Hello,

We supply instruments to pharmaceutical and university laboratories. Many of them fill microplates with hand pipettes, which is slow and hard on the wrist. We want a hand-guided 96-channel benchtop pipette that fills or empties a whole plate at once, and expect to sell 500 a year.

It should hold three plates to ANSI/SLAS 1 and reach each of them. The channels follow ANSI/SLAS 4, at 9 mm, and 384-well plates at 4.5 mm must work too. Each channel takes up to 300 µl, within 2 seconds. Our tips have a locking ring of 6.05 mm inside. Seating 96 of them takes 430 N, and they must drop off on command. The channel ends must reach from 180 mm down to 40 mm above the plate's seat.

The user leads it with one hand and no more than 20 N. It should reach 200 mm/s sideways and 100 mm/s up and down. A hand caught under the tips must not get more than 150 N. The pipetting head comes out for cleaning without tools, and nothing may move while it is open.

Bench space is short. The feet must stand within 460 x 350 mm. With everything at its ends of travel, it must stay within 800 mm wide, 450 deep and 600 high, cords aside. It may weigh 30 kg. People will lift it by its top, so that must hold four times its weight.

It runs on 230 V through an IEC 60320 C14 inlet, draws 200 W at most, and must pass IEC 61010-1. Expect daily use in a dry room, with spills.

This is a premium product, but cost still counts. We understand that you have the usual instrument maker's shop and suppliers: sheet metal, moulding, casting, machining, printing, springs, rubber, gears, coating, electronics and catalogue parts.

Kind regards

## Design

## What the hand can't do

Seating the tips takes 430 N, and the carriage with its head weighs about 73 N. Neither suits a hand that may push with 20 N. So a load cell under the handle reads the push, and motors do the work. There are three driven motions: sideways (X), vertical (Z) and the pistons. The user slides the plates by hand.

## Sharing the sideways travel

Plates sit 162 mm apart. The tray with its grips is 514 mm long.

| Choice | At the brief's limits | Result |
|---|---|---|
| Fixed column, tray travels ±162 | 514 + 324 = 838 mm wide | over 800 |
| Fixed tray, column travels ±162 | feet 558 mm apart outside | over 460 |
| Column ±88, tray ±81 | 676 mm wide, feet 410 mm | chosen |
| Z by belt on a 20-tooth, 3 mm pulley | 430 N x 9.55 mm = 4.1 N m | needs a large reducer |
| Z by ball screw, 4 mm lead | 430 x 0.004 / 2π = 0.27 N m | chosen |
| Pistons of 3.5 mm | 31.2 mm for 300 µl, 2.6 s at 12 mm/s | over 2 s |
| Pistons of 5.5 mm, seals 8.5 | about 0.5 mm between seats | too thin |
| Pistons of 4.5 mm, seals 7.5 | 18.9 mm, 1.6 s, 1.48 mm between seats | chosen |

With the tray at either end, the head reaches two plates. For 384 wells, X shifts the head sideways and a lever shifts the tray front to back: 21.5 mm x sin 6° = 2.25 mm each way.

## Closing the tip load in the top plate

The X rails hang under the 8 mm top plate, and the tray stands on the same plate. The tip load acts at y = 0, between the rails at -21 and 48. It therefore presses both rails upward, with 430 x 48/69 = 299 N on the front pair of blocks. Each block is rated at 3.72 kN. A tyred wheel 206 mm behind the head carries the column's rear.

The Z screw stands 93 mm behind the head, which gives a couple of 430 x 0.093 = 40 N m. Two blocks 109 mm apart take it with 367 N each, on a size 15 rail rated at 11.4 kN a block. The screw is held at its foot, so pressing pulls it and can't buckle it.

| Axis | Needs | Has |
|---|---|---|
| X | about 16 kg (estimate) at 1 m/s²: 16 N, plus friction | 0.1 N m x 3 / 9.55 mm = 31 N, 28 after losses |
| Z | 430 N, less the carriage's weight | 0.3 N m x 2.5 x 2π / 4 mm = 1,180 N before losses; rated 600 |
| Pistons | about 100 N of seal friction, plus stripping | rated 600 N, through a 2:1 belt and a 2 mm lead |

## Heavy on tips, light on hands

A drive that can press 430 N can also crush a hand, so the nut isn't fixed to the carriage. Its plate carries the carriage through a sprung seat. Two springs, compressed by 15.5 mm at 8.4 N/mm together, hold that seat down with 130 N. This is more than the carriage's 73 N, so an ordinary push doesn't make it sag.

If the tips meet something on the way down, the nut plate leaves the seat, and only the carriage's weight bears. After 0.8 mm a vane cuts an optical switch. The drive should stop about 3.5 mm later. Only after 9 mm do the plate's ears bear on the side plates and carry the tip load. The drive goes past the switch only while a button on the roof is held, which keeps one hand away from the tips. Any other hand there could get the full tip load, so the control must allow this only at the height where tips seat; that window has still to be worked out.

## Ninety-six pistons on one screw

One stepper moves a plate that holds all the pistons. Their heads have 0.04 mm of axial play and float sideways, so the seals centre them. The first 20 mm of stroke pipettes. In the next 10 mm, four posts push a stripper plate. Its three faces, 2 mm apart, meet 32, 28 and 36 tips in turn, which keeps the peak force down. A separate ejector would put another motor on the carriage.

## What 500 machines, and 48,000 channels, ask for

| Pieces | Material | Process and what it asks |
|---|---|---|
| Frame plates, support block, cylinder block, tray | aluminium 6061-T6 | milled; plain outlines, edge holes by jig |
| Upright | aluminium 6061-T6 channel | sawn; web faced and foot milled square to it |
| Column shell, hood, front panel | aluminium 5052-H32 | laser-cut, then bent or rolled where needed; shell and hood welded |
| Cap with carrying wing | aluminium A356 | gravity die-cast; rounded, 2° taper |
| Base, carriage and side covers | ABS V0 | moulded; 3 mm walls, drafted |
| Handle shells, face, keys | PC-ABS | moulded; shells and face parted at the widest line, keys under their rims |
| Pistons | stainless steel 304 | cold headed, then ground |
| Tip fittings | brass C360 | turned, lobes milled, gilded |
| Load cell | aluminium 7075-T6 | milled; two crossed windows |
| Index slide | acetal | milled; slides dry |
| Foot pads | NBR rubber | pressed |

Moulding tools are a burden at 500 a year. The large covers earn them with curved outsides and built-in ribs and pins. Plain flat pieces are milled or laser-cut. Motors, rails, screws, belts, bearings, seals, switches, supply and display are bought.

## Wires that travel

A cable carrier takes 24 V and earth to the moving column. Three flat cables hang in loops between column and carriage, and two of them pass the column's slots inside the side plates. Inlet and switch sit on panels of their own, so the base cover lifts off without a wire. Rims round its holes for the stage's feet and pins keep spills out.

## Building and opening it

1. Hang the X rails and the support block under the top plate.
2. Build the column with screw, nut and motor, and bolt it on.
3. Close the base with the plate that carries supply and feet, wire it, and fit its cover.
4. Push the carriage frame through the column's slots, then fit shell, carriage cover and handle.
5. Slide in the head from the right, and lock the stage on its pins.

For cleaning, the user unscrews one knob, lifts off the side cover and swings a lever that draws the head 4 mm out. A magnet in that cover tells the controller that it is closed. A hatch underneath gives access to the Z belt and the X motor's belt.

## Check against the brief

| Target | Verdict |
|---|---|
| Three plates; 9 mm channels; 384 wells | met; plates at ±81 mm within X's ±88, 12 x 8 channels at 9 mm, 2.25 mm shift each way |
| 300 µl within 2 s | met, 1.6 s at full piston speed |
| Tip load 430 N | drive met, 600 N rated; seating to be tested |
| Tips with a 6.05 mm ring | to be tested; the ring must bend over three lobes on a 6.4 mm circle |
| Tips drop off | to be tested |
| Channel ends 180 to 40 mm over the seat | met, 207 to 32 mm |
| Hand push 20 N | to be tested; the control sets it |
| 200 and 100 mm/s | met as top speeds; 20 mm/s over X's last 30 mm each way and Z's last 60 mm down |
| Hand under tips, 150 N | missed: 73 N at rest, but close to 150 N expected at full speed, which is no margin; a constant-force spring must carry part of the carriage, yet leave enough weight for it to follow the nut plate down; its force, life and place have still to be worked out; while the roof button is held, a hand can get the full tip load, so the control also needs its height window |
| Head out without tools, drives off | head out met; cut-off to be tested; standstill missed: X has no brake, so a hand can still push the column sideways; it needs a power-off brake with a hand release, whose holding force and place have still to be worked out, since the X motor fills the height under the top plate |
| Feet 460 x 350 | met, 410 x 306 mm |
| 800 x 450 x 600 | met, 676 x 382 x 535 mm |
| 30 kg | met, 25.7 kg |
| Lift at four times the weight | to be tested; the post studs see about 95 MPa |
| C14 inlet, 230 V | met; fused C14 inlet, supply for 100 to 240 V |
| 200 W | to be tested; the drives' rated output is 60 + 6 + 7 = 73 W |
| IEC 61010-1, spills | missed: splashes can reach the 230 V parts; the rest is to be tested |
| Daily use | life of seals, belts and moving cables to be tested |
| Cost | not costed |

Letting go of the handle stops only X and Z. A latching emergency stop on the column's right side therefore cuts all three drives and drops the Z brake, without the controller's help. X has no brake to drop, so the column can coast on.

Two weak spots can't stay. The column's slots and the slot in the base's back have no bellows, so splashes can get in there. Lacquer, not in the model yet, is to protect the main board, all but its sockets. A guard must keep splashes off the 230 V parts without choking the supply's cooling; the support block passes the supply by only 1 mm, so the guard's shape and place have still to be worked out. The Z brake sits on the motor and holds through the belt, so a broken belt would let the carriage sink. The screw needs its own brake, which bites when the screw stops following the motor; that also takes a sensor on the screw, and both have still to be chosen and fitted in.

One I accept: the smallest plates allowed keep up to 0.14 mm of play in their pockets.

## Before a hand goes under these tips

The model that follows still lacks the constant-force spring, the brakes for X and for the Z screw, the guard for the 230 V parts, and the height window for the tip load. All of them hold up its release, since they guard against crushed hands and electric shock.

design.py (build123d, millimetres) builds the pieces and their assembly, and ends with product, the parts list, where each made piece names the folder of its shop programs. Its other words: bodies: what moves as one, the first standing still; joins: how the copies of a body hold; joints: a tree, each at 0 in the pose drawn; stops: copies that meet at the end of a range; loops: pins that close a linkage; couples: gears, screws, belts and cables; followers: pushed along until they touch; springs: their two ends; cables: drawn only; order: each copy with the way it comes from, and how far; show: about six seconds of the product at work; along: threaded on before the wire is fixed; bends: pressed aside as the other moves; yearly: how many are made in a year; spec: the ratings, loads, sizes and flows of such a product; drives: what moves each axis; tools: tool points with their payload; unit: two parts of one bought reducer or screw; tolerances: datums, sizes and fits that matter, by piece. Part 1 of 5:

FILE: design.py
"""Hand-guided 96-channel benchtop pipette with a three-position stage.

Pieces are drawn about the origin of their link: base and column from the bench under the head's centre,
carriage and head from the carriage's underside, the handle from the top edge of its face."""

import math
from bisect import bisect
from functools import cache
from itertools import accumulate, pairwise
from typing import NamedTuple

from build123d import *


UP, DOWN, RIGHT, LEFT, BACK, FRONT = (0, 0, 1), (0, 0, -1), (1, 0, 0), (-1, 0, 0), (0, 1, 0), (0, -1, 0)
SIDES, INSIDES = 1, -1  # screws that come in from the left and the right, or from between


def pair(x, y, z):
    return [(-x, y, z), (x, y, z)]


def four(dx, dy, z, x=0, y=0):
    return [(x + i * dx, y + j * dy, z) for i in (-1, 1) for j in (-1, 1)]


def round_about(radius, angles, z, x=0, y=0):
    return [(x + radius * math.cos(math.radians(a)), y + radius * math.sin(math.radians(a)), z) for a in angles]


class Fix(NamedTuple):
    """Like screws: standard, thread, length, the way toward the driver, where the heads bear, and the grip before the thread."""
    kind: str
    m: float
    length: float
    out: tuple
    at: list
    grip: float


class Belt(NamedTuple):
    """A toothed belt: pitch, width, its land and back from the pitch line, half a tooth, and its pulleys' flanges."""
    pitch: float
    width: float
    land: float
    back: float
    tooth: tuple
    flange: float


def pitch_radius(belt, teeth):
    return teeth * belt.pitch / (2 * math.pi)


def centres(belt, small, large, teeth):
    """The distance between two pulleys that an endless belt of so many teeth gives."""
    r1, r2, c = pitch_radius(belt, small), pitch_radius(belt, large), teeth * belt.pitch / 3
    for _ in range(20):
        a = math.asin((r2 - r1) / c)
        c = (teeth * belt.pitch - r1 * (math.pi - 2 * a) - r2 * (math.pi + 2 * a)) / (2 * math.cos(a))
    return c


# Standard parts
CAP, SUNK, BUTTON, TAPPING = "ISO4762", "ISO10642", "ISO7380", "TAPPING"
PITCH = {2: 0.4, 3: 0.5, 4: 0.7, 5: 0.8, 6: 1, 8: 1.25, 10: 1.5}
CLEAR = {2: 2.4, 2.2: 2.5, 3: 3.4, 4: 4.5, 5: 5.5, 6: 6.6}
COUNTERBORE = {3: 6.2, 4: 7.8, 5: 9.5, 6: 11}
HEADS = {CAP: {2: (3.8, 2, 1.5), 3: (5.5, 3, 2.5), 4: (7, 4, 3), 5: (8.5, 5, 4), 6: (10, 6, 5)},  # across, high, key
         SUNK: {3: (6.72, 1.86, 2), 4: (8.96, 2.48, 2.5)}, BUTTON: {3: (5.7, 1.65, 2), 4: (7.6, 2.2, 2.5)}, TAPPING: {2.2: (4.2, 1.8, 1)}}
GT2 = Belt(2, 6, 0.254, 0.376, ((0.216, 0.706), (0.481, 0.471), (0.68, 0)), 9)
HTD3 = Belt(3, 9, 0.381, 0.8, ((0.354, 1.148), (0.8, 0.7), (1, 0)), 12)
PRESS, SLIP = -0.02, 0.02  # reamed holes for dowels
PIN_D, DATUM_L, DOWEL_L = 4, 10, 16  # pins that rails and blocks are pushed against, and the frame's dowels
BONDED = 0.03  # play of a bearing's seat, for retaining compound
LEAD_IN = 0.4
DRAFT = 0.6  # degrees, on mouldings
WALL = 3  # of the large covers

COLUMN_X, CARRIAGE_Z, STAGE_X = -14, 312, -12
X_TRAVEL, Z_UP, Z_DOWN, STAGE_TRAVEL, LEVER_SWING = 88, 5, 170, 81, 6
STROKE, EJECT = 20, 10  # a 4.5 mm piston displaces 300 microlitres in 18.9 mm; the rest strips the tips, past their O-rings

# Base
BASE_X, BASE_FRONT, BASE_BACK, BASE_Z, BASE_TOP, BASE_R, BASE_EDGE = 200, -91, 66, 18, 76, 10, 4
PLATE_X, PLATE_FRONT, PLATE_BACK, PLATE_Z, FLOOR_Z = 195, -86, 214, 16, 26  # bottom plate
DECK_Z, DECK_TOP, DECK_BACK = 65, 73, 61  # top plate
FOOT_D, FOOT_H, STEM_D, STEM_SEAT = 40, 10, 20, 6
FEET = pair(185, -76, 0) + pair(185, 190, 0)
POST_D, POST_SPIGOT = 16, 10
POSTS = pair(171, 8, FLOOR_Z) + pair(160, -70, FLOOR_Z)
SUPPLY_X, SUPPLY_Y, SUPPLY_H = (-84, 110), (-86.5, -36.5), 26
SUPPLY_TERMINALS = [(SUPPLY_X[1] - 6, SUPPLY_Y[0] + 5.5 + 7.5 * k, FLOOR_Z + 14) for k in range(5)]  # live, neutral, earth, 0 V, 24 V
# Inlet and switch sit in panels on the top plate's edges, behind windows in the cover, which lifts off without them.
INLET_AT, INLET_CUT, INLET_WINDOW, INLET_PANEL = (-178.5, 58, 46.8), (27.5, 32), (29, 34), (33, 2.5)  # IEC 60320 C14; the panel's width and thickness
SWITCH_AT, SWITCH_CUT, SWITCH_WINDOW, SWITCH_PANEL = (191, -32, 46), (22, 19.2), (42, 30), (48, 3)
PANEL_Z, PANEL_SCREW_Z = (FLOOR_Z + 1, DECK_TOP - 0.2), 68.5
BOOT_T, BOOT_GRIP, INLET_BOOT, SWITCH_BOOT, INLET_WAY, SWITCH_WAY = 1.2, 0.3, (8, 40), (6, 28), (6, -9), 23  # from and to, behind the panel, and where the cables leave
EARTH_AT, EARTH_ACCESS = ((-120, -64, FLOOR_Z), (-120, -76, DECK_Z)), 8.5  # one for each plate, reached through the other
SPILL_T, SPILL_TOP = 1.5, BASE_TOP + 1.8  # rims round the cover's holes
COVER_GATE = (0, -42, BASE_TOP)  # a pad for the sprue, under the tray
HATCH = [(-28, -18), (70, -18), (70, 56), (28, 56), (28, 194), (-28, 194)]  # under both belts while the column stands in the middle
HATCH_LIP, HATCH_T = 9, 2
NECK_X = 55  # the support block's neck, through the cover's back

# X axis
X_RAIL_Y, X_RAIL_L, X_RAIL_PITCH, X_RAIL_H, X_BLOCK_X = (-21, 48), 320, 25, 13, 48
BLOCK_X, BLOCK_Z, BLOCK_TOP, BLOCK_FRONT, BLOCK_BACK = 72, 38, DECK_Z - X_RAIL_H, -35.5, 126
BLOCK_LOW = FLOOR_Z + 9  # no finger passes under it to the belts
GUARD_X, GUARD_Y, GUARD_H, DROP_AT = 66, 11, 11, (-48, 19, BLOCK_TOP)
X_RAIL_PINS, X_BLOCK_PINS = pair(140, X_RAIL_Y[1] - 6 - PIN_D / 2, DECK_Z), pair(62, X_RAIL_Y[1] - 13.5 - PIN_D / 2, BLOCK_TOP)  # the rear rail is the master
FLAG_AT, FLAG_SIZE, FLAG_Z = (-151, 22), (18, 10), BLOCK_TOP + 1  # its edge crosses the home switch's beam, 1 away, 8 before the buffer
CARRIER_X, CARRIER_Y, CARRIER_SIZE, CARRIER_FLOOR, CARRIER_TOP = (-52, -32), (-29, 7), (10, 11.6), 2.3, FLOOR_Z + 13  # the cable carrier lies on its side: its brackets, its fixed and its moving strand
BUFFER = 3
X_TEETH, X_BELT_TEETH, ROLLER_TEETH, IDLER_D = (20, 60), 98, 20, 13
ROLLER_R, STRAND_Y = pitch_radius(HTD3, ROLLER_TEETH), -5
IDLER_R = IDLER_D / 2 + HTD3.back
TRACK_TEETH, TRACK_X, TRACK_TAKE_UP = 161, 193, 1.5  # of the anchored belt
ROLLER = (47, STRAND_Y + ROLLER_R)
IDLER = (ROLLER[0] - (TRACK_TEETH * HTD3.pitch - 2 * TRACK_X - math.pi * (ROLLER_R + IDLER_R)) / 2, STRAND_Y + 2 * ROLLER_R + IDLER_R)
X_MOTOR = (ROLLER[0] - math.sqrt(centres(GT2, *X_TEETH, X_BELT_TEETH) ** 2 - (19.5 - ROLLER[1]) ** 2), 19.5)
X_MOTOR_D, X_MOTOR_Z, X_BELT_Z, TRACK_Z = 43, BLOCK_Z + 4, 31.7, BLOCK_TOP + 6.5
ROLLER_JOURNAL = (X_BELT_Z + 4, TRACK_Z - 4)
ANCHOR_L = 15
ANCHOR_X = TRACK_X - ANCHOR_L / 2
ANCHORS = [(-ANCHOR_X, STRAND_Y - HTD3.back, 0), (ANCHOR_X, IDLER[1] + IDLER_D / 2, 0)]

# Column
COLUMN_W, COLUMN_FRONT, COLUMN_BACK, COLUMN_Z, CAP_Z, CAP_TOP, CROWN = 74, 67, 215, 29, 510, 520, 4
SHELL_T, SHELL_R, PANEL_T, SLOT_GAP, LIP_GAP = 2, 3, 3, 0.7, 1.5  # a side plate runs so far from the front panel, and from the shell's lip
HOLLOW_Y, SHOULDER_Z, HOLLOW_R = 146, 456, 68
WING_X, WING_BACK = (71, 66), 212
SIDE_X, SIDE_T = 55, 6  # inner faces of side plates and gussets
GUSSET_TOP = 129
SHELL_PINS, SHELL_PIN_D, SHELL_PIN_L, SHELL_SLOT = pair(63, 62, 46.5), 3, 20, (3.2, 5.2)  # each lip's foot slides onto a pin in the support block
LIP_HOOK_X, LIP_HOOK_Z, LIP_HOOK_PLAY = (45, 50), (493, 499), 0.25  # and its top hooks into the front panel, over the carriage's way
FOOT_TOP = BLOCK_TOP + 16  # the column's base plate
WEB_Y, WEB_T, FLANGE_Y, UPRIGHT_TOP = 148, 10, 198, 448
HEAD_PLATE_Z, CAP_POSTS, CAP_STUD = 436, four(30, 19, UPRIGHT_TOP, y=103), 7.7  # the machine is carried by the cap's wing: the rear posts pull and the front ones push
SCREW_Y, Z_LEAD, Z_TEETH, Z_BELT_TEETH, Z_BELT_Z = 93, 4, (16, 40), 90, 35
Z_MOTOR_Y, Z_MOTOR_Z = SCREW_Y + centres(HTD3, *Z_TEETH, Z_BELT_TEETH), BLOCK_TOP + 4
Z_RAIL_Z, Z_RAIL_L, Z_RAIL_PITCH, Z_RAIL_H = 258, 354, 60, 28
Z_RAIL_PINS = [(-7.5 - PIN_D / 2, WEB_Y, Z_RAIL_Z + dz) for dz in (-150, 150)]
UPRIGHT_DOWELS, HEAD_DOWELS, DOWEL_SEAT = pair(42, WEB_Y + WEB_T / 2, FOOT_TOP), pair(25, WEB_Y, 442), 6
COLUMN_EARTH = (34, 202, FOOT_TOP)
WHEEL_D, WHEEL_AT, SHIM_T = 22, (-36, 206, FLOOR_Z + 10.96), 0.5  # a shim, chosen at assembly, presses the tyre onto the plate
BOARD_W, BOARD_H, BOARD_Z, BOARD_Y = 84, 190, 335, WEB_Y + WEB_T + 8  # main board
BOARD_HOLES = [(x, y) for x in (-37, 37) for y in (-90, 0, 90)]
SOCKETS = {"24 V": (-28, -80), "Z motor": (0, -80), "X motor": (0, -32), "Stepper": (-32, 18), "X home": (-32, 38), "Trips": (-32, 50), "USB": (-32, 68), "Carriage": (33, 52), "Z home": (33, 78), "Stop": (0, 80)}
# The carriage's cables are flat, 1.1 thick; each rolls at a radius of 13 between the web and the slider plate, and lies on one or the other.
FLAT_T, FLAT_X, FLAT_LOOP_Z = 1.1, 27, -14  # the loop's centre, from the carriage's underside
CABLE_HOLES = pair(28, WEB_Y, 409)  # they also let the driver through to the upper cross plate's screws
CABLE_WELL = (33, 174, FOOT_TOP)
USB_AT, USB_CUT = (33, COLUMN_BACK, 130), 16  # USB type B
STOP_AT, STOP_D, STOP_DEPTH, STOP_TRAVEL, STOP_NUT = (COLUMN_W, 110, 484), 16, 22, 4, 8  # emergency stop, on the column's right side, over the carriage's way

# Carriage, from its underside
COVER_BACK, COVER_FRONT, COVER_TOP, COVER_FALL = 64, -88, 208, 11
BLISTER_X, BLISTER_FRONT, BLISTER_TOP = 80, -58, (120, 108)
SCOOP_X, SCOOP_DEPTH, SCOOP_TOP = 37.5, 3, 150
BUTTON_Y, BUTTON_D, BUTTON_HOLE, BUTTON_SEAT, BUTTON_EDGE, BUTTON_TOP, BUTTON_R, BEZEL_D, BEZEL_T = -2, 62, 67.4, 201, 212, 218, 82, 76, 1.6
MOUND_D, MOUND_T, MOUND_SLOPE = 84, 0.7, 15  # the roof blends up to the bezel
BARB_W, BARB_Z, PRY_Z, STEM_TOP, BUTTON_TRAVEL, BRIDGE_T, SWITCH_H = 6, 203.1, 207.4, 206, 1.4, 2, 6
SWITCH_EARS, BUTTON_LEAD_Y, FRAME_HOLE_Y = 10.5, 20, 50  # the switch lies on the bridge, and its lead goes down behind the pulley
STUD_Y, STUD_Z, KNOB_D, KNOB_L, DOOR_X = 55.5, 27, 18, 13, 76.6
DOOR_PINS = [(SIDE_X + SIDE_T, -51.5, 8.7), (SIDE_X + SIDE_T, -51.5, 51)]
SLIDER_Y, SLIDER_Z, Z_BLOCKS = (110, WEB_Y - Z_RAIL_H), (-55, 116), (-24, 85)
Z_BLOCK_PINS = [(-17 - PIN_D / 2, SLIDER_Y[1], z) for z in Z_BLOCKS]
CROSS_Y, CROSS_Z, CROSS_T, NUT_Z = 73, (10, 92), 10, 51
# The carriage's 73 N rest on the nut plate through the spring seat, which two springs hold on the pins' shoulders with 130 N: a push on the handle doesn't change its height.
# Going down, the nut plate leaves the seat, and only the carriage's weight bears on what is under it; going up, it lifts the seat from 57 N on, with 8.4 N/mm.
# Either way its vane cuts a beam after 0.8, and the drive stops 3.5 further on. Only after 9 do the ears bear, to carry the tip load.
SPRING_AT, SPRING_D, SPRING_WIRE, SPRING_COILS, SPRING_FREE, SPRING_POCKET = pair(29, SCREW_Y, 0), 18, 1.8, 6, 43.5, 1
NUT_TOP, SEAT_T, SPRING_PIN_D, SPRING_PIN_SEAT = NUT_Z + 10, 5, (8, 12), 6
SPRING_Z = (NUT_TOP + SEAT_T - SPRING_POCKET, CROSS_Z[1] + SPRING_POCKET)
TRIP_X, TRIP_GAP, TRIP_TRAVEL, EAR_W, VANE_T, VANE_END = 47, 0.8, 9, 12, 2, 106
TRIPS, TRIP_HOLES = [(TRIP_X, SLIDER_Y[0], NUT_TOP + TRIP_GAP), (TRIP_X, SLIDER_Y[0], NUT_Z - TRIP_GAP)], (4, 6.5)  # the upper and the lower beam
SIDE_FRONT, LEG_Z, FRAME_Z, FRAME_TOP = -70, 3.5, 155, 169
CHANNEL_Y, CHANNEL_Z, CHANNEL_W, CHANNEL_DEPTH = (40, 98), 128, 12, 3  # a flat cable passes the column's slot inside each side plate
CABLE_COVER_Y, CABLE_COVER_W, CABLE_COVER_T = (54, 86), 26, 1.5  # flush with the plate
BAY_Y, BAY_STEP, BAY_TOP = (45.5, 53.5), 58, 113
RAIL_Y, RAIL_Z, RAIL_PLAY, RAIL_RELIEF = (40.2, 48.8), (14, 38), 0.06, (2.2, 4.4)  # the plungers press each rail's back on a land in its notches
GROOVE_Y, GROOVE_Z = RAIL_Y[0] - 0.2, (RAIL_Z[0] - 0.08, RAIL_Z[1])  # in the cylinder block
# Over the head's last 4 mm, two pairs of plungers take up its play, each with 140 N against the seals' 100: one presses the block down on its rails, the other the piston plate on its lips.
PLUNGER_M, PLUNGER_L, PLUNGER_BALL, PLUNGER_STAND = 10, 19, 6, 1.55  # the ball stands out 2 when free
RAIL_PLUNGER, TRACK_DEPTH, TRACK_RISE = (-12, RAIL_Y[0], sum(RAIL_Z) / 2), 3.2, 0.6  # in the rear rail
DRIVE_PLUNGERS, LANE_W, LANE_DEPTH, BAY_LEAD = [(28, -31.5), (-28, 31.5)], 4, 0.5, 2
BAR_T, BAR_Z, FORK_X = 10, (14, 54), 51.5
HEAD_SENSOR_AT = (SIDE_X + SIDE_T, 58, 36)  # faces the head's lug
COVER_SENSOR_AT, MAGNET_D, MAGNET_L = (SIDE_X + SIDE_T, 59, 80), 5, 10  # faces a magnet in the side cover
LIGHT_Z, LIGHT_Y, LIGHT_SIZE, LIGHT_HOLES = 9, -65, (96, 28), [(-42, 0), (42, 0)]
LIGHT_SOCKETS, LIGHT_SOCKET_Y = {"Main": -37, "Switches": -19, "Handle": 15, "Gauges": 30}, 10
WINDOW_X, WINDOW_BACK, WINDOW_T = 68.5, -44, 2  # it closes the underside in front of the head
DRIVE_X, DRIVE_Y, DRIVE_Z, DRIVE_TOP, LIP_Y, LIP_Z = 62, 53, 102.1, 110, 42, 87
TOWER_D, TOWER_TOP, RODS, BUSH_FLANGE = 30, 147, pair(40, 0, DRIVE_TOP), 5
ROD_TOP = FRAME_TOP + STROKE + EJECT + 2  # the rods never leave their bushes
P_LEAD, P_TEETH, P_BELT_TEETH, P_BELT_Z = 2, (20, 40), 72, 184
STEPPER_Y, STEPPER_Z, BRIDGE_Z = -centres(GT2, *P_TEETH, P_BELT_TEETH), 165, FRAME_TOP + 25

# Head: 8 x 12 channels at 9 mm, ANSI/SLAS 4
CHANNELS = [(9 * i - 49.5, 9 * j - 31.5) for i in range(12) for j in range(8)]
HEAD_X, HEAD_Y, CYLINDER_Z, CYLINDER_TOP, CAPTURE_TOP = 65, 45, 6, 50, 54
PISTON_D, PISTON_Z, PISTON_HEAD, PISTON_PLATE_Z, PISTON_PLATE_TOP, LID_T = 4.5, 45, 96.5, 90, 102, 4
HEADS_X, HEADS_Y, PISTON_PLAY = 53.2, 35.2, 0.04  # the pistons' ground heads lie between two metal faces, just free to float sideways
PISTON_TOP = PISTON_PLATE_TOP - LID_T - PISTON_PLAY
LID_X, LID_Y, SEAL_D, SEAL_H, SEAL_GRIP = 54.2, 42, 7.5, 2.5, 0.2
BORE_D, BORE_END, SEAL_SEAT = PISTON_D + 0.4, 13, SEAL_D + SLIP  # the seals' seats are finished to H8
FITTING_D, FITTING_END, TIP_SEAT, O_RING_Z, KEY_AF, KEY_DEPTH = 6.5, -16, -4.5, -9, 2.04, 3  # a socket for a 2 mm key
# A tip's locking ring, 6.05 inside and 19.0 round, bends over three lobes that are 18.9 round, and isn't stretched.
LOBE_D, LOBE_Z, LOBES, RELIEF_D, RELIEF_ARC, RELIEF_CUTTER = 6.4, (-7.9, -6.5, -6.2, -5.3), (30, 150, 270), 5.64, (28, 92), 3  # the ramp's foot, the crest, the back's foot
GLAND_D, GLAND_H, FITTING_THREAD, PLATE_EDGE = (4, 5.6), 1.3, 5.2, 0.8  # a 1 mm cord is squeezed by a fifth
STRIP_STEPS = ((45, 27, -2), (36, 18, -4))  # half long, half wide, face: 32, 28 and 36 tips let go in turn, the last 3 before the stroke ends
EJECTORS, GUIDES, PIN_SEAT, PIN_L, RETURN_WIRE = four(59.5, 24, 0), pair(59, -8, 0), 14, 30, 0.6
BUSH_Z, BUSH_L, OVERRUN = 39.5, 20, 0.5  # the guide bushes stop the piston plate just past each end of its stroke
LUG_T, LATCH_AT, LATCH_NOSE, LATCH_STOP, LATCH_FREE = 6, (68, 52, CYLINDER_TOP), (8, 3), -6, 29.5  # the nose's arm and radius; it meets the side plate after so many degrees

# Handle: x down its face, z out of it
HANDLE_TOP, FACE_LEAN, POST_LEAN = (0, -128, 210), 19, 7
COLLAR_X, COLLAR_Z, COLLAR_D, COLLAR_H, SPIGOT_D, SPIGOT_L, POST_L = 152, -52, 27, 9, 12, 46, 18
HANDLE_WALL, POST_HOLE, SHROUD_HOLE = 2, 21, 17
JACK_D, JACK_PIN, JACK_L = 5, (2.5, 11), 13  # a four-pole jack joins the handle's lead as the post goes on
HANDLE_ROWS = [(x, -w, w, z0, z1, n, mid) for x, w, z0, z1, n, mid in [
    (0, 19.5, -14, 0, (5, 3), -7), (12, 20.5, -17.5, 0, (5, 3), -7), (30, 21.5, -21, 0, (5, 3), -8), (55, 22, -26, 0, (5, 2.8), -10),
    (75, 21, -32, 0, (4.5, 2.6), -14), (90, 19.5, -38, -2, (3.6, 2.4), -20), (105, 18.5, -46, -7, (3, 2.3), -28), (125, 17.5, -56, -18, (2.5, 2.2), -39),
    (145, 15.5, -65, -31, (2.2, 2.1), -48.6), (165, 13, -72, -45, (2, 2), -58.3)]]
HANDLE_ENDS = dict(start=(5, "flat"))
TONGUE, TONGUE_END, SURROUND, SURROUND_DEPTH = ((58, 18.6), (80, 17.6), (95, 15)), (126, 13), (94, 120, 10.5), 0.6  # along the face, and half wide
SCREEN_X, SCREEN_SIZE, WHEEL_X, TOUCH_D, PAD_Z = 28, (27, 25), 63, 31, -3.4
KEYS = {"OK": (WHEEL_X, 11.6, 11.6, 5.7, -4.4, 0.8), "Run": (86.5, 7, 25, 3.5, -6.5, 1), "Eject": (101, 10, 16, 4, -11, 4)}  # place, long, wide, corner, seat, top
THUMB_Z, THUMB = -5, (6, 14, 2.8)  # over this, the eject key slopes back to a ridge for the thumb
KEY_BOARD_Z, KEY_BOARD_T, TACT_H, KEY_TRAVEL, KEY_FLOAT, KEY_RIM = -13, 1.2, 3.1, 0.25, 0.2, 1.2
KEY_SOCKETS = {"Display": 52, "Wheel": 75, "Cable": 93.5}
HOOK_X, HOOK_W, HOOK_ROOT = (66, 71), 14, -22.5
CELL_W, CELL_ROOT, CELL_Z, CELL_WINDOWS, CELL_BORE = 16, 9, 27, (-89, -103.5), 13.5  # load cell

# Stage: pockets for ANSI/SLAS 1 plates, 127.76 x 85.48, +-0.25 at the corners and +-0.5 between
TRAY_X, TRAY_Y, TRAY_Z, TRAY_TOP, POCKET_PITCH, POCKET, POCKET_DEPTH = 232, 56, 79, 100, 2 * STAGE_TRAVEL, (128.2, 85.9), 6
POCKET_CORNER, POCKET_RELIEF, POCKET_LEAD = 12.7, 0.25, 0.8  # the corners locate a plate; between them the standard lets it be wider
NOTCH_X, NOTCH_TOP = 99, 84
CLIP_RECESS, CLIP_BACK, CLIP_FACE, CLIP_OUT, CLIP_Z = 12, 2.9, 7.4, 1.2, (95.2, 101)  # a sprung clip in each pocket's front right corner pushes the plate into the opposite one
CLIP_BITE, CLIP_ROOT = 0.55, 1.6  # its jaws stand so far into the pocket; they bear on the plate's sides, and clear its corner, whose radius may be 3.18 +-1.6
THRUST_D, THRUST_L, THRUST_PIN, THRUST_PIVOT, THRUST_TILT = 6, 7, (3, 4.5), 4.5, 6  # the side-thrust pin that carries it
PLATE_CLIPS = [(k * POCKET_PITCH + POCKET[0] / 2, -POCKET[1] / 2 - CLIP_OUT, TRAY_TOP - POCKET_DEPTH) for k in (-1, 0, 1)]
GRIP_L, GRIP_Y, GRIP_TAB, GRIP_TOP = 25, 30, 86, 93
UNDER_X, UNDER_Y, UNDER_Z, UNDER_TOP, LUG_X, LUG_Y = 112, 32, BASE_TOP + 0.3, 80, 100.5, 25
SLIDE_X, SLIDE_Y, SLIDE_STEP, SLIDE_TOP, KEEPER_X, KEEPER_T = 100, (33.5, 40), 86, 90, 105, 2.5
LEVER_Y, LEVER_ARM, LEVER_L, LEVER_W, LEVER_T = 20, 21.5, 98, 8, 3
UNDER_FEET, STAGE_PINS, STAGE_LOCKS, RIB_X = four(92, 21, DECK_TOP) + [(0, LEVER_Y, DECK_TOP)], pair(106, -14, DECK_TOP), pair(106, -LUG_Y, 82.2), (-30, -22)
INDEX = LEVER_ARM * math.sin(math.radians(LEVER_SWING))  # 2.25: a quarter of the pitch, for 384 wells
KNOB_BLOCK = (12, 25, BASE_TOP + 0.6, 95)
TRAY_DETENT, INDEX_DETENT, HOLD_DOWNS = (48, -22), (-48, 0), pair(75, 0, UNDER_TOP)
INDEX_SEAT, DETENT_BALL = 1.9, 2.5


def lean(angle):
    return math.sin(math.radians(angle)), math.cos(math.radians(angle))


HANDLE = Plane(HANDLE_TOP, x_dir=(0, -lean(FACE_LEAN)[0], -lean(FACE_LEAN)[1]), z_dir=(0, -lean(FACE_LEAN)[1], lean(FACE_LEAN)[0]))
COLLAR = Plane((COLLAR_X, 0, COLLAR_Z), x_dir=BACK, z_dir=(-lean(FACE_LEAN + POST_LEAN)[1], 0, lean(FACE_LEAN + POST_LEAN)[0]))  # in the handle
POST = Plane(HANDLE.location * COLLAR.location)  # the same in the carriage
LID_PATTERN = [(x, y) for x in (-45, 0, 45) for y in (-38, 38)]
X_MOTOR_HOLES = [0, 120, 240]

# Cable clips: where the screw stands, the way to the cable from there, the way out of the plate, and the loop's bore
CABLE_SWEEP = 150  # the widest bend
CLIP_T, CLIP_REACH, LEAD_CLIP_W, FLAT_CLIP, FLAT_CLIP_W = 0.8, 8, 7.5, FLAT_T + 0.1, 10
FLAT_REACH = CLIP_REACH + FLAT_CLIP_W / 2
CLIPS = {"Floor clip": [((x, -24.5, FLOOR_Z), FRONT, UP, 5) for x in (20, 85)], "Mains clip": [((x, -52, DECK_Z), BACK, DOWN, 6.5) for x in (-140, -55, 30, 120)],
         "Block clip": [((-35, 29, BLOCK_LOW), RIGHT, DOWN, 5)], "Lead clip": [((18, 62, BLOCK_LOW), FRONT, DOWN, 5), ((50, 99, BLOCK_LOW), LEFT, DOWN, 5)],
         "Upright clip": [((s * (FLAT_X + FLAT_REACH), WEB_Y, 385), (-s, 0, 0), FRONT, FLAT_CLIP) for s in (-1, 1)],
         "Slider clip": [((s * (FLAT_X + FLAT_REACH), SLIDER_Y[1], 79), (-s, 0, 0), BACK, FLAT_CLIP) for s in (-1, 1)],
         "Side clip": [((s * SIDE_X, y, CHANNEL_Z + FLAT_REACH), DOWN, (-s, 0, 0), FLAT_CLIP) for s in (-1, 1) for y in (22, -48)],
         "Button clip": [((CLIP_REACH, 36, FRAME_TOP), LEFT, UP, 2.5)], "Frame clip": [((-42, y, FRAME_Z), LEFT, DOWN, 5) for y in (36, -30)]}

# Screws, by the link in whose frame they are given, but for those of the covers and the head
FIX = {
    # base
    "Deck screw": Fix(CAP, 5, 12, UP, [(x, y, DECK_TOP - 5.2) for x, y, _ in POSTS], 2.8),
    "Post screw": Fix(CAP, 5, 12, DOWN, [(x, y, FLOOR_Z - 2.8) for x, y, _ in POSTS], 2.8),
    "X rail screw": Fix(CAP, 3, 8, DOWN, [(X_RAIL_PITCH * k, y, DECK_Z - 3.5) for y in X_RAIL_Y for k in range(-6, 7)], 3.5),
    "Anchor screw": Fix(CAP, 3, 12, UP, [(x + dx, y - 5, DECK_Z + 4.5) for x, y, _ in ANCHORS for dx in (-4, 4)], 4.5),
    "Clamp screw": Fix(CAP, 3, 12, BACK, [(x + dx, y + 5, 49) for x, y, _ in ANCHORS for dx in (-4, 4)], 5),
    "Supply screw": Fix(CAP, 3, 8, DOWN, [(x, sum(SUPPLY_Y) / 2, FLOOR_Z - 5) for x in (SUPPLY_X[0] + 20, SUPPLY_X[1] - 30)], 5),
    "Earth screw": Fix(BUTTON, 4, 8, UP, [(*EARTH_AT[0][:2], FLOOR_Z + 1.3)], 1.3),
    "Deck earth screw": Fix(BUTTON, 4, 8, DOWN, [(*EARTH_AT[1][:2], DECK_Z - 1.3)], 1.3),
    "Hatch screw": Fix(BUTTON, 3, 8, DOWN, [(x, y, PLATE_Z - HATCH_T) for x, y in ((-32.5, -10), (74.5, -10), (74.5, 48), (-32.5, 90), (-32.5, 180), (32.5, 180))], HATCH_T),
    "Base cover screw": Fix(SUNK, 3, 8, UP, four(62, 12, BASE_TOP, y=8), WALL),
    "Home flag screw": Fix(SUNK, 3, 16, UP, [(FLAG_AT[0] + dx, FLAG_AT[1], DECK_TOP) for dx in (-4.5, 4.5)], DECK_TOP - DECK_Z),
    "Inlet panel screw": Fix(BUTTON, 3, 8, BACK, [(INLET_AT[0] + dx, INLET_AT[1], PANEL_SCREW_Z) for dx in (-10, 10)], INLET_PANEL[1]),
    "Switch panel screw": Fix(BUTTON, 3, 8, RIGHT, [(SWITCH_AT[0], SWITCH_AT[1] + dy, PANEL_SCREW_Z) for dy in (-17, 17)], SWITCH_PANEL[1]),
    "Fixed bracket screw": Fix(SUNK, 3, 8, UP, [(sum(CARRIER_X) / 2 + dx, CARRIER_Y[0], FLOOR_Z + CARRIER_FLOOR) for dx in (-5, 5)], CARRIER_FLOOR),
    # column
    "X block screw": Fix(CAP, 3, 12, DOWN, [p for x in (-X_BLOCK_X, X_BLOCK_X) for y in X_RAIL_Y for p in four(10, 10, BLOCK_TOP - 9, x, y)], 9),
    "X motor screw": Fix(SUNK, 3, 8, DOWN, round_about(14, X_MOTOR_HOLES, BLOCK_Z, *X_MOTOR), 4),
    "Motor plate screw": Fix(CAP, 3, 8, DOWN, four(12, 29, BLOCK_Z, *X_MOTOR), 4),
    "X home screw": Fix(CAP, 3, 12, UP, [(-62, 4, BLOCK_TOP + 6)], 6),
    "Moving bracket screw": Fix(SUNK, 3, 8, DOWN, [(sum(CARRIER_X) / 2 + dx, CARRIER_Y[1], CARRIER_TOP - CARRIER_FLOOR) for dx in (-5, 5)], CARRIER_FLOOR),
    "Column earth screw": Fix(BUTTON, 4, 8, UP, [(*COLUMN_EARTH[:2], FOOT_TOP + 1.3)], 1.3),
    "Guard screw": Fix(CAP, 3, 12, UP, [(GUARD_X, GUARD_Y + dy, BLOCK_TOP + 7) for dy in (-8, 8)], 7),
    "Column screw": Fix(CAP, 5, 20, DOWN, four(42, 19, BLOCK_TOP - 8.5, y=99), 8.5),
    "Upright screw": Fix(CAP, 5, 20, DOWN, pair(26, WEB_Y + WEB_T / 2, FOOT_TOP - 10) + pair(SIDE_X - 6, FLANGE_Y - 8, FOOT_TOP - 10), 10),
    "Gusset screw": Fix(SUNK, 4, 12, SIDES, [p for y, z in ((92, 60), (135, 60), (172, 60), (172, 90), (172, 120)) for p in pair(SIDE_X + SIDE_T, y, z)], SIDE_T),
    "Bracket screw": Fix(CAP, 4, 20, UP, [(WHEEL_AT[0], y, FOOT_TOP - 4.5) for y in (171, 184)], FOOT_TOP - 4.5 - BLOCK_TOP + SHIM_T),
    "Z motor screw": Fix(CAP, 3, 8, DOWN, four(15.5, 15.5, BLOCK_TOP, y=Z_MOTOR_Y), 4),
    "Z rail screw": Fix(CAP, 4, 16, FRONT, [(0, WEB_Y - 9.7, Z_RAIL_Z + Z_RAIL_PITCH * (k - 2.5)) for k in range(6)], 9.7),
    "Head plate screw": Fix(CAP, 5, 20, BACK, pair(14, WEB_Y + WEB_T, 442) + pair(36, WEB_Y + WEB_T, 442), WEB_T),
    "Cap post screw": Fix(CAP, 6, 16, DOWN, [(x, y, HEAD_PLATE_Z + 6) for x, y, _ in CAP_POSTS], 4),
    "Z home screw": Fix(CAP, 3, 12, DOWN, [(-38, 133, HEAD_PLATE_Z - 14)], 6),  # the slider plate's top edge crosses the beam 8 before the buffers
    "Panel screw": Fix(SUNK, 3, 8, FRONT, pair(25, COLUMN_FRONT, 60) + pair(25, COLUMN_FRONT, 442), PANEL_T),
    "Main board screw": Fix(BUTTON, 3, 6, BACK, [(-x, BOARD_Y + 1.6, BOARD_Z + y) for x, y in BOARD_HOLES], 1.6),
    "Shell screw": Fix(BUTTON, 3, 8, BACK, pair(SIDE_X - WEB_T / 2, COLUMN_BACK, 100) + pair(SIDE_X - WEB_T / 2, COLUMN_BACK, 420), SHELL_T),
    # carriage
    "Z block screw": Fix(CAP, 4, 10, FRONT, [(x, SLIDER_Y[1] - 5.5, z + dz) for z in Z_BLOCKS for x in (-13, 13) for dz in (-13, 13)], 5.5),
    "Cross plate screw": Fix(CAP, 4, 12, BACK, [p for z in CROSS_Z for p in pair(28, SLIDER_Y[1] - 4, z + CROSS_T / 2)], 6),
    "Z nut screw": Fix(CAP, 4, 16, DOWN, round_about(16, (45, 135, 225, 315), NUT_Z - 10, y=SCREW_Y), 10),
    "Trip switch screw": Fix(CAP, 2, 8, FRONT, [(x + dx, y - 2.5, z + s * TRIP_HOLES[1]) for s, (x, y, z) in zip((1, -1), TRIPS) for dx in (-TRIP_HOLES[0], TRIP_HOLES[0])], 2.5),
    "Cable cover screw": Fix(BUTTON, 3, 6, INSIDES, [p for dz in (-9.5, 9.5) for p in pair(SIDE_X, CABLE_COVER_Y[0] + 5, CHANNEL_Z + dz)], CABLE_COVER_T),
    "Window screw": Fix(BUTTON, 3, 8, DOWN, pair(SIDE_X + SIDE_T / 2, -62, LEG_Z - WINDOW_T), WINDOW_T),
    "Button switch screw": Fix(CAP, 2, 5, UP, pair(SWITCH_EARS, BUTTON_Y, BRIDGE_Z + BRIDGE_T + 3), 3),
    "Side plate screw": Fix(SUNK, 4, 16, SIDES, [p for y, z in [(y, z + CROSS_T / 2) for y in (80, 100) for z in CROSS_Z] + [(115, 6), (115, 110)] for p in pair(SIDE_X + SIDE_T, y, z)], SIDE_T),
    "Frame screw": Fix(SUNK, 4, 16, SIDES, [p for y, z in ((-55, 162), (25, 162), (52, 162), (-65, 26), (-65, 46)) for p in pair(SIDE_X + SIDE_T, y, z)], SIDE_T),
    "Rail end screw": Fix(BUTTON, 3, 8, SIDES, [p for s in (-1, 1) for y, z in ((44.5, 20), (44.5, 32), (50, 43)) for p in pair(SIDE_X + SIDE_T + 1.5, s * y, z)], 1.5),
    "Load cell screw": Fix(CAP, 4, 16, BACK, [(0, SIDE_FRONT + BAR_T, z) for z in (CELL_Z - 7, CELL_Z + 7)], BAR_T),
    "Handle post screw": Fix(CAP, 3, 16, tuple(-POST.z_dir), [tuple(POST.from_local_coords(p)) for p in pair(5.3, 0, -POST_L - 10)], 10),
    "Light board screw": Fix(BUTTON, 3, 5, DOWN, [(x, LIGHT_Y, LIGHT_Z - 1.6) for x, _ in LIGHT_HOLES], 1.6),
    "Piston home screw": Fix(CAP, 3, 12, DOWN, [(0, 30, FRAME_Z - 14)], 6),
    "Stepper screw": Fix(CAP, 3, 8, UP, four(15.5, 15.5, FRAME_TOP, y=STEPPER_Y), 4),
    "Bush screw": Fix(CAP, 3, 12, UP, four(RODS[1][0], 12, FRAME_TOP), BUSH_FLANGE),
    "Bridge screw": Fix(BUTTON, 3, 6, UP, four(20, 11, BRIDGE_Z + BRIDGE_T, y=BUTTON_Y), BRIDGE_T),
    "Cover screw": Fix(SUNK, 4, 8, SIDES, pair(73.9, 46, 143), 3.15),
    "Piston nut screw": Fix(CAP, 3, 10, UP, round_about(10.5, (30, 150, 210, 330), TOWER_TOP + 4), 4),
    "Tower screw": Fix(CAP, 3, 12, DOWN, round_about(10.5, (30, 150, 210, 330), DRIVE_Z + 3.4), DRIVE_TOP - DRIVE_Z - 3.4),
    "Rod screw": Fix(SUNK, 4, 12, DOWN, [(x, y, DRIVE_Z) for x, y, _ in RODS], DRIVE_TOP - 3 - DRIVE_Z),
    "Lip screw": Fix(SUNK, 3, 16, UP, [(x, y, DRIVE_TOP) for y in (-48.8, 48.8) for x in (-42, 0, 42)], DRIVE_TOP - DRIVE_Z),
    "Capture plate screw": Fix(SUNK, 3, 8, UP, [(x, y, CAPTURE_TOP) for x, y in LID_PATTERN], CAPTURE_TOP - CYLINDER_TOP),
    "Piston cover screw": Fix(SUNK, 3, 10, UP, [(x, y, PISTON_PLATE_TOP) for x, y in LID_PATTERN], LID_T),
    "Head post screw": Fix(SUNK, 3, 16, UP, [(x, y, PISTON_PLATE_TOP) for x, y, _ in GUIDES + EJECTORS], 10),
    "Stop screw": Fix(CAP, 4, 8, DOWN, [(x, y, BUSH_Z - OVERRUN) for x, y, _ in GUIDES], 0),
    "Lug screw": Fix(SUNK, 3, 12, RIGHT, [(HEAD_X + LUG_T, 35, z) for z in (22, 42)], LUG_T),
    # handle
    "Handle screw": Fix(TAPPING, 2.2, 9.5, DOWN, [(46.5, y, KEY_BOARD_Z - KEY_BOARD_T - 2) for y in (-13, 13)] + [(130, y, -46) for y in (-9.6, 9.6)], 3.2),
    "Spigot screw": Fix(BUTTON, 3, 8, DOWN, [(140.5, 0, -57.3), (117, 0, -45.8)], 4.2),
    "Key board screw": Fix(TAPPING, 2.2, 6.5, DOWN, [(78, y, KEY_BOARD_Z - KEY_BOARD_T) for y in (-13.5, 13.5)], KEY_BOARD_T),
    # stage
    "Keeper screw": Fix(SUNK, 3, 6, DOWN, [p for dx in (-70, 0, 70) for p in four(KEEPER_X + dx, 45, SLIDE_STEP - KEEPER_T)], KEEPER_T),
    "Grip screw": Fix(SUNK, 3, 10, DOWN, four(TRAY_X - 14, 22, TRAY_Z), GRIP_TAB - TRAY_Z),
    "Index knob screw": Fix(BUTTON, 3, 10, DOWN, [(0, 5 - LEVER_L, UNDER_TOP)], LEVER_T),
} | {name + " screw": Fix(BUTTON, 3, 6, clips[0][2] if clips[0][2] == clips[-1][2] else INSIDES, [tuple(Vector(p) + Vector(out) * 2 * CLIP_T) for p, _, out, _ in clips], 2 * CLIP_T) for name, clips in CLIPS.items()}
STANDOFFS = {"Main board standoff": ("Main board screw", 8), "Shell standoff": ("Shell screw", 15), "Light board standoff": ("Light board screw", 5),
             "Bridge standoff": ("Bridge screw", 25), "Piston home standoff": ("Piston home screw", 8), "Z home standoff": ("Z home screw", 8), "Cover standoff": ("Cover screw", 10)}  # the screws that they take, and their length
FOOT_DOWELS = pair(42, 99, BLOCK_TOP)


# ---------------------------------------------------------------- features
def outline(points, plane=Plane.XY):
    """A sketch through corners (u, v) or (u, v, radius)."""
    with BuildSketch(plane) as shape:
        Polygon(*[p[:2] for p in points], align=None)
        for radius in sorted({p[2] for p in points if len(p) > 2 and p[2]}):
            corners = [Vector(*p[:2]) for p in points if len(p) > 2 and p[2] == radius]
            fillet([v for v in shape.vertices() if any((Vector(v) - c).length < 1e-4 for c in corners)], radius)
    return shape.sketch


def mirrored(points):
    """The whole outline from its right half."""
    return points + [(-p[0], *p[1:]) for p in reversed(points)]


def rectangle(u0, u1, v0, v1, r=0):
    return [(u0, v0, r), (u1, v0, r), (u1, v1, r), (u0, v1, r)]


def prism(points, axis, start, end, mode=Mode.ADD):
    """An outline extruded along X (drawn in y, z), Y (in x, z) or Z (in x, y)."""
    plane = {"X": Plane.YZ.offset(start), "Y": Plane.XZ.offset(-start), "Z": Plane.XY.offset(start)}[axis]
    return extrude(outline(points, plane), amount=end - start, dir={"X": RIGHT, "Y": BACK, "Z": UP}[axis], mode=mode)


def pad(x0, x1, y0, y1, z0, z1, r=0, mode=Mode.ADD):
    return prism(rectangle(x0, x1, y0, y1, r), "Z", z0, z1, mode)


def pocket(x0, x1, y0, y1, z0, z1, r=0):
    return pad(x0, x1, y0, y1, z0, z1, r, Mode.SUBTRACT)


def turned(profile):
    """A half section (r, z) or (r, z, radius), revolved about z."""
    with BuildPart(mode=Mode.PRIVATE) as part:
        revolve(outline(profile, Plane.XZ), Axis.Z)
    return part.part


def facing(points, out):
    """A place at each point, with its z along out."""
    return [Plane(p, z_dir=(out * math.copysign(1, p[0]), 0, 0) if isinstance(out, int) else out).location for p in points]


def bosses(points, d, height, out=UP, taper=0):
    shape = turned([(0, 0), (d / 2, 0), (d / 2 - height * math.tan(math.radians(taper)), height), (0, height)])
    with Locations(*facing(points, out)):
        add(shape)


def holes(points, out, *steps, lead=0, point=False):
    """Stepped holes from the face at each point, inward against out: each step a diameter and the depth at which it ends."""
    profile, above = [(0, 0)], 0
    for d, depth in steps:
        profile += [(d / 2 + lead, 0), (d / 2, -lead)] if lead and not above else [(d / 2, -above)]
        profile.append((d / 2, -depth))
        above = depth
    tool = turned(profile + [(0, -above - point * d / 2 * math.tan(math.radians(20)))])
    with Locations(*facing(points, out)):
        add(tool, mode=Mode.SUBTRACT)


def tapped(points, out, m, engaged):
    """Blind threads, tapped past the screw's tip and drilled past the tap."""
    depth = engaged + 1.5 * PITCH[m] + 0.1
    holes(points, out, (m, depth), (round(m - PITCH[m] + 0.01, 1), depth + 2 * PITCH[m]), point=True)


def moved_in(fix, by):
    return [tuple(place.position - Plane(place).z_dir * by) for place in facing(fix.at, fix.out)]


def clearance(name, sink=0):
    """The holes that a set of screws passes; sink: how deep the heads lie."""
    fix = FIX[name]
    if fix.kind == SUNK:
        holes(fix.at, fix.out, (CLEAR[fix.m], fix.grip), lead=(HEADS[SUNK][fix.m][0] - CLEAR[fix.m]) / 2)
    else:
        holes(moved_in(fix, -sink), fix.out, *[(COUNTERBORE[fix.m], sink)] * bool(sink), (CLEAR[fix.m], sink + fix.grip))


def threads(name, through=0):
    """The threads that a set of screws goes into: blind, or through so much."""
    fix = FIX[name]
    if through:
        holes(moved_in(fix, fix.grip), fix.out, (fix.m, through))
    else:
        tapped(moved_in(fix, fix.grip), fix.out, fix.m, fix.length - fix.grip)


def slots(points, d, play, angle, z0, z1):
    """Slots that let a screw of clearance d move by play each way."""
    with BuildSketch(Plane.XY.offset(z0)) as shape:
        with Locations(*[p[:2] for p in points]):
            SlotCenterToCenter(2 * play, d, rotation=angle)
    extrude(shape.sketch, amount=z1 - z0, mode=Mode.SUBTRACT)


def at_height(points, z):
    return [(p[0], p[1], z) for p in points]


def hexagon(flats, z0, z1, mode=Mode.ADD):
    prism([p[:2] for p in round_about(flats / math.sqrt(3), range(30, 390, 60), 0)], "Z", z0, z1, mode)


def tube(bore, d, z0, z1, edge=0):
    ends = [(d / 2 - edge, z0), (d / 2, z0 + edge), (d / 2, z1 - edge), (d / 2 - edge, z1)] if edge else [(d / 2, z0), (d / 2, z1)]
    return turned([(bore / 2, z0), *ends, (bore / 2, z1)])


def slope(degrees):
    return math.tan(math.radians(degrees))

def section(x, y0, y1, z0, z1, n, mid, slope, side):
    """The outline across X at x: y0 to y1 wide at height mid, z0 to z1 high. n: 2 an ellipse, 3 full, 6 nearly square; (above, below) if they differ. Both halves lean in from mid by slope, the draft."""
    y, half, edges = (y0 + y1) / 2, (y1 - y0) / 2, []
    for high, power in zip((z1 - mid, z0 - mid), n if isinstance(n, tuple) else (n, n)):
        if abs(high) < 1e-6:
            edges.append(Edge.make_line((x, y1, mid), (x, y0, mid)))
            continue
        lean = min(slope * abs(high), 0.6 * half)
        turns = [k * math.pi / 400 for k in range(401)]
        rise = [abs(math.sin(t)) ** (2 / power) if 0 < k < 400 else 0 for k, t in enumerate(turns)]
        fine = [Vector(x, y + (half - lean * r) * math.copysign(abs(math.cos(t)) ** (2 / power), math.cos(t)), mid + high * r) for t, r in zip(turns, rise)]
        run = [0, *accumulate((b - a).length for a, b in zip(fine, fine[1:]))]
        spots = [(bisect(run, s := run[-1] * k / 12) - 1, s) for k in range(1, 12)]
        points = [fine[0], *(fine[i] + (fine[i + 1] - fine[i]) * ((s - run[i]) / (run[i + 1] - run[i])) for i, s in spots), fine[-1]]
        ways = [Vector(0, -lean, way * high).normalized() * (run[-1] / 12) for way in (1, -1)]
        edges.append(Edge.make_spline(points, ways, parameters=list(range(13)), scale=False))
    return Wire([edges[side < 0], Edge.make_line((x, y0, mid), (x, y1, mid))] if side else edges)


def rounded(s, depth, how):
    """Rows that close the end s over depth: a "dome", a barrel about "y" or "z" (which narrows at its tip, for draft), or "flat" with an edge of that radius."""
    x, y0, y1, z0, z1, n, mid = s
    y, out = (y0 + y1) / 2, []
    for f in (0.12, 0.2, 0.3, 0.4, 0.5, 0.6, 0.7, 0.8, 0.87, 0.93, 0.97, 0.99, 1):
        fy, fz = {"dome": (f, f), "y": (1, f), "z": (f, 1 - (1 - f) ** 4 * 1.3), "flat": (1, 1)}[how]
        edge = abs(depth) * (1 - f) * (how == "flat")
        out.append((x + depth * (1 - math.sqrt(1 - f * f)), y + (y0 - y) * fy + edge, y + (y1 - y) * fy - edge, mid + (z0 - mid) * fz + edge, mid + (z1 - mid) * fz - edge, n, mid))
    return out


def even(rows):
    """Rows at even steps, on curves that pass through the given ones and never overshoot them: a loft through uneven sections bulges."""
    flat = [(*r[:5], *(r[5] if isinstance(r[5], tuple) else (r[5], r[5])), r[6]) for r in rows]
    steps = [math.hypot(b[0] - a[0], max(abs(v - u) for u, v in zip(a[1:5], b[1:5]))) for a, b in zip(flat, flat[1:])]
    rates = [[(v - u) / h for u, v in zip(a, b)] for a, b, h in zip(flat, flat[1:], steps)]
    slopes = [rates[0], *([2 * p * q / (p + q) if p * q > 0 else 0 for p, q in zip(a, b)] for a, b in zip(rates, rates[1:])), rates[-1]]
    out, count = [], min(max(round(sum(steps) / 15), 20), 40)
    for i in range(count):
        s, k = i * sum(steps) / (count - 1), 0
        while k < len(steps) - 1 and s > steps[k]:
            s, k = s - steps[k], k + 1
        t, h = s / steps[k], steps[k]
        r = [(1 + 2 * t) * (1 - t) ** 2 * a + t * (1 - t) ** 2 * h * p + t * t * (3 - 2 * t) * b + t * t * (t - 1) * h * q for a, b, p, q in zip(flat[k], flat[k + 1], slopes[k], slopes[k + 1])]
        out.append((*r[:5], (r[5], r[6]), r[7]))
    return out


def laid(rows, wall, start, end, past):
    rows = [(*r[:5], r[5] if len(r) > 5 else 2.5, r[6] if len(r) > 6 else (r[3] + r[4]) / 2) for r in rows]
    if wall:
        slope = lambda k, i: (rows[min(k + 1, len(rows) - 1)][i] - rows[max(k - 1, 0)][i]) / (rows[min(k + 1, len(rows) - 1)][0] - rows[max(k - 1, 0)][0])
        rows = [(r[0], *(r[i] + wall * math.hypot(1, slope(k, i)) * (1 if i % 2 else -1) for i in range(1, 5)), *r[5:]) for k, r in enumerate(rows)]
    for way, how in ((1, start), (-1, end)):
        first, rest = (rows[0], rows[1:]) if way > 0 else (rows[-1], rows[-2::-1])
        first = (first[0] + way * (wall if how else -past * bool(wall)), *first[1:])
        rows = ((rounded(first, way * max(how[0] - wall, 1), how[1]) if how else [first]) + rest)[::way]
    return even(rows)


def body(rows, wall=0.0, start=None, end=None, side=0, past=1.0, draft=1.5, at=Plane.XY):
    """A smooth solid along X through rows (x, y0, y1, z0, z1, n, mid); n and mid may be left off; mid = z0 (a flat bottom) is for solid bodies with square or dome ends only.
    start, end: (depth, "dome", "y", "z" or "flat") closes that end inside the first or last x, round or with an edge radius, and the next row lies further in than depth; None cuts it square and leaves it open.
    With wall: the room inside, which runs past an open end. side: 1 or -1 gives only what lies above or below mid; a room then reaches 1 past it, so that a half shell is the one less the other. at: where X, Y and Z lie."""
    rows = [(*r[:6], r[6] - side * bool(wall)) for r in laid(rows, wall, start, end, past)]
    near = [(rows[max(k - 1, 0)], rows[min(k + 1, len(rows) - 1)]) for k in range(len(rows))]
    steep = [min(math.hypot(1, max(abs(b[1] - a[1]), abs(b[2] - a[2])) / (b[0] - a[0])), 4) for a, b in near]
    return Solid.make_loft([at * section(*r, math.tan(math.radians(draft)) * s, side) for r, s in zip(rows, steep)])


# ---------------------------------------------------------------- covers
@cache
def base_form(w):
    """The base cover's outside, or what lies w inside it."""
    with BuildPart(mode=Mode.PRIVATE) as form:
        extrude(outline(rectangle(w - BASE_X, BASE_X - w, BASE_FRONT + w, BASE_BACK - w, BASE_R - w), Plane.XY.offset(BASE_Z)), amount=BASE_TOP - BASE_Z - w, taper=DRAFT)
        fillet(form.edges().group_by(Axis.Z)[-1], BASE_EDGE - w)
    return form.part


def base_notch():
    """The cover's open back, over the bottom plate and along the support block's way; drafted."""
    return mirrored([(PLATE_X + 1.1, BASE_Z - 1), (PLATE_X + 0.5, FLOOR_Z + 0.5), (SHELL_PINS[1][0] + X_TRAVEL + 6, FLOOR_Z + 0.5), (SHELL_PINS[1][0] + X_TRAVEL + 4, BLOCK_TOP + 2, 2)])


def around(u, v, size, r=0):
    return rectangle(u - size[0] / 2, u + size[0] / 2, v - size[1] / 2, v + size[1] / 2, r)


def base_windows(reach):
    """Before the switch and the inlet, from inside the wall to so far outside it."""
    with BuildPart(mode=Mode.PRIVATE) as switch:
        prism(around(*SWITCH_AT[1:], SWITCH_WINDOW, 3), "X", BASE_X - WALL - 1, BASE_X + reach)
    with BuildPart(mode=Mode.PRIVATE) as inlet:
        prism(around(INLET_AT[0], INLET_AT[2], INLET_WINDOW, 1), "Y", BASE_BACK - WALL - 2, BASE_BACK + reach)
    return switch.part, inlet.part


def make_base_cover():
    with BuildPart() as cover:
        add(base_form(0))
        add(base_form(WALL), mode=Mode.SUBTRACT)
        prism(base_notch(), "Y", BASE_BACK - BASE_R + 1, BASE_BACK + 1, Mode.SUBTRACT)
        add(base_windows(1), mode=Mode.SUBTRACT)
        for points, d in ((UNDER_FEET, 13.5), (STAGE_PINS, 7.5)):  # a spill runs off the cover, and not in
            bosses(at_height(points, BASE_TOP), d + 2 * SPILL_T, SPILL_TOP - BASE_TOP, taper=3)
            holes(at_height(points, SPILL_TOP), UP, (d, SPILL_TOP - BASE_TOP + WALL))
        bosses([COVER_GATE], 6, SPILL_TOP - BASE_TOP, taper=3)
        clearance("Base cover screw")
    return cover.part


def crowned(plane, half, z_edge, rise, below):
    """A section with an arched top, which stands rise over z_edge in the middle and meets it at +-half."""
    radius = (half ** 2 + rise ** 2) / (2 * rise)
    wide = half + 12
    z = z_edge + rise - radius + math.sqrt(radius ** 2 - wide ** 2)
    with BuildSketch(plane) as shape:
        with BuildLine():
            ThreePointArc((-wide, z), (0, z_edge + rise), (wide, z))
            Polyline((wide, z), (wide, below), (-wide, below), (-wide, z))
        make_face()
    return shape.sketch


def blister_outline(grow, plane):
    back, top = COVER_BACK + 8, BLISTER_TOP[0] + grow
    return outline([(back, -8), (back, top), (-10, top - 4.5, 300), (BLISTER_FRONT - grow, BLISTER_TOP[1] + grow, 11 + grow), (BLISTER_FRONT - grow, -8)], plane)


def side_x(x, y):
    """Where a drafted side that is at x at the cover's back lies at y."""
    return x - (COVER_BACK - y) * slope(DRAFT)


@cache
def cover_form(w):
    """The carriage cover's outside, or what lies w inside it; it runs on past the open back and underside."""
    back, front = COVER_BACK + 6, COVER_FRONT + w
    with BuildPart(mode=Mode.PRIVATE) as blisters:
        for s in (-1, 1):
            loft([blister_outline(13 - 0.5 * w, Plane.YZ.offset(s * (BLISTER_X - 10 - w))), blister_outline(-1.3 - 0.5 * w, Plane.YZ.offset(s * (BLISTER_X + 1 - w)))], ruled=True)
        prism(mirrored([(side_x(BLISTER_X - w, back), back), (side_x(BLISTER_X - w, front), front)]), "Z", -6, COVER_TOP, Mode.INTERSECT)
    with BuildPart(mode=Mode.PRIVATE) as shroud:  # round the load cell
        nose = POST.from_local_coords((0, 0, -COLLAR_H - 0.8))
        with BuildSketch(POST.offset(-COLLAR_H - 0.8 - w)):
            with BuildLine():
                ThreePointArc((17 - w, 1), (0, -15.5 + w), (-17 + w, 1))
                Polyline((-17 + w, 1), (-19.5 + w, 56), (19.5 - w, 56), (17 - w, 1))
            make_face()
        extrude(amount=-60)
        with BuildSketch(Plane.YZ):
            with BuildLine():
                ThreePointArc((-66, w + 0.2), (-108, w + 7), (-150, w + 20))
                Polyline((-150, w + 20), (-150, nose.Z + 20), (-66, nose.Z + 20), (-66, w + 0.2))
            make_face()
        extrude(amount=30, both=True, mode=Mode.INTERSECT)
        if not w:
            fillet([e for e in shroud.edges() if e.bounding_box().min.Y < -100 and e.bounding_box().size.Z < 20 and e.length > 20 and e.bounding_box().size.Y > 10], 2)
    scoop = (SCOOP_X ** 2 + SCOOP_DEPTH ** 2) / (2 * SCOOP_DEPTH) + w  # room for the fingers behind the handle
    with BuildPart(mode=Mode.PRIVATE) as form:
        prism(mirrored([(side_x(COLUMN_W - w, back), back), (side_x(COLUMN_W - w, -77), -77 + 0.5 * w, 9 - w), (61 - 0.3 * w, front + 1.5, 12 - w), (SCOOP_X + 4, front)]), "Z", -6, COVER_TOP + 10)
        fall = Vector(0, COVER_FRONT - COVER_BACK, -COVER_FALL)
        roof = crowned(Plane.XZ.offset(-COVER_BACK), COLUMN_W, COVER_TOP - w, CROWN, -40)
        extrude(roof, amount=170, dir=fall, both=True, mode=Mode.INTERSECT)
        if not w:
            fillet([e for e in form.edges() if e.bounding_box().min.Z > COVER_TOP - 20 and e.bounding_box().min.Y < back - 1], 2.5)
        with Locations(Location((0, COVER_FRONT + SCOOP_DEPTH + w - scoop, 0), (0, 0, -90))):
            add(turned([(0, -10), (scoop, -10), (scoop, SCOOP_TOP - 12), (scoop - 2 * SCOOP_DEPTH, SCOOP_TOP + 12), (0, SCOOP_TOP + 12)]), mode=Mode.SUBTRACT)
        add(blisters.part)
        add(shroud.part)
    return form.part


def cover_trim():
    """What is kept of the cover's form, seen from the side: its rim rises toward the front, for draft."""
    return [(COVER_BACK, 0), (COVER_BACK, 230), (-160, 230), (-160, (COVER_BACK + 160) * slope(DRAFT))]


def door_opening(w=0):
    """The right blister's face, which is the side cover."""
    return extrude(blister_outline(-2 - w, Plane.YZ.offset(BLISTER_X - 8)), amount=12, mode=Mode.PRIVATE)


def fork(x):
    """A rib behind the cover's front that straddles the frame's front bar."""
    (low, top), root, tip = BAR_Z, COVER_FRONT + 2.3, SIDE_FRONT + 7
    with BuildPart(mode=Mode.PRIVATE) as rib:
        prism([(root, low - 10), (tip, low - 9), (tip, low - 0.4), (SIDE_FRONT - 0.5, low - 0.15), (SIDE_FRONT - 0.5, top + 0.15), (tip, top + 0.4), (tip, top + 9), (root, top + 16)], "X", x - 2, x + 2)
        prism([(x - 1.1, root), (x + 1.1, root), (x + 0.8, tip), (x - 0.8, tip)], "Z", 0, COVER_TOP, Mode.INTERSECT)
    return rib.part


@cache
def carriage_cover_moulding():
    fall, run = COVER_FALL / (COVER_BACK - COVER_FRONT), 1 / slope(MOUND_SLOPE)
    with BuildPart(mode=Mode.PRIVATE) as mound:
        with Locations(Location((0, BUTTON_Y, COVER_TOP + CROWN - fall * (COVER_BACK - BUTTON_Y)), (math.degrees(math.atan(fall)), 0, 0))):
            add(turned([(0, -2.5), (MOUND_D / 2 + 2.5 * run, -2.5), (MOUND_D / 2 - run, 1), (0, 1)]))
        add(Pos(0, 0, MOUND_T) * cover_form(0), mode=Mode.INTERSECT)
    with BuildPart(mode=Mode.PRIVATE) as cover:
        add([cover_form(0), mound.part])
        prism(cover_trim(), "X", -90, 90, Mode.INTERSECT)
        add(cover_form(WALL), mode=Mode.SUBTRACT)
        add(door_opening(), mode=Mode.SUBTRACT)
        add([fork(-FORK_X), fork(FORK_X)])
        holes([(0, BUTTON_Y, BUTTON_TOP)], UP, (BUTTON_HOLE, 20))
    return cover.part


def make_carriage_cover():
    with BuildPart() as cover:
        add(carriage_cover_moulding())
        clearance("Cover screw")
        holes(moved_in(FIX["Cover screw"], 2), SIDES, (CLEAR[4], 2))
        holes([POST.from_local_coords((0, 0, -COLLAR_H))], POST.z_dir, (POST_HOLE, 6))  # the handle's post stands free in it
        holes([POST.from_local_coords((0, 0, -50))], -POST.z_dir, (SHROUD_HOLE, 20))  # for the driver
    return cover.part
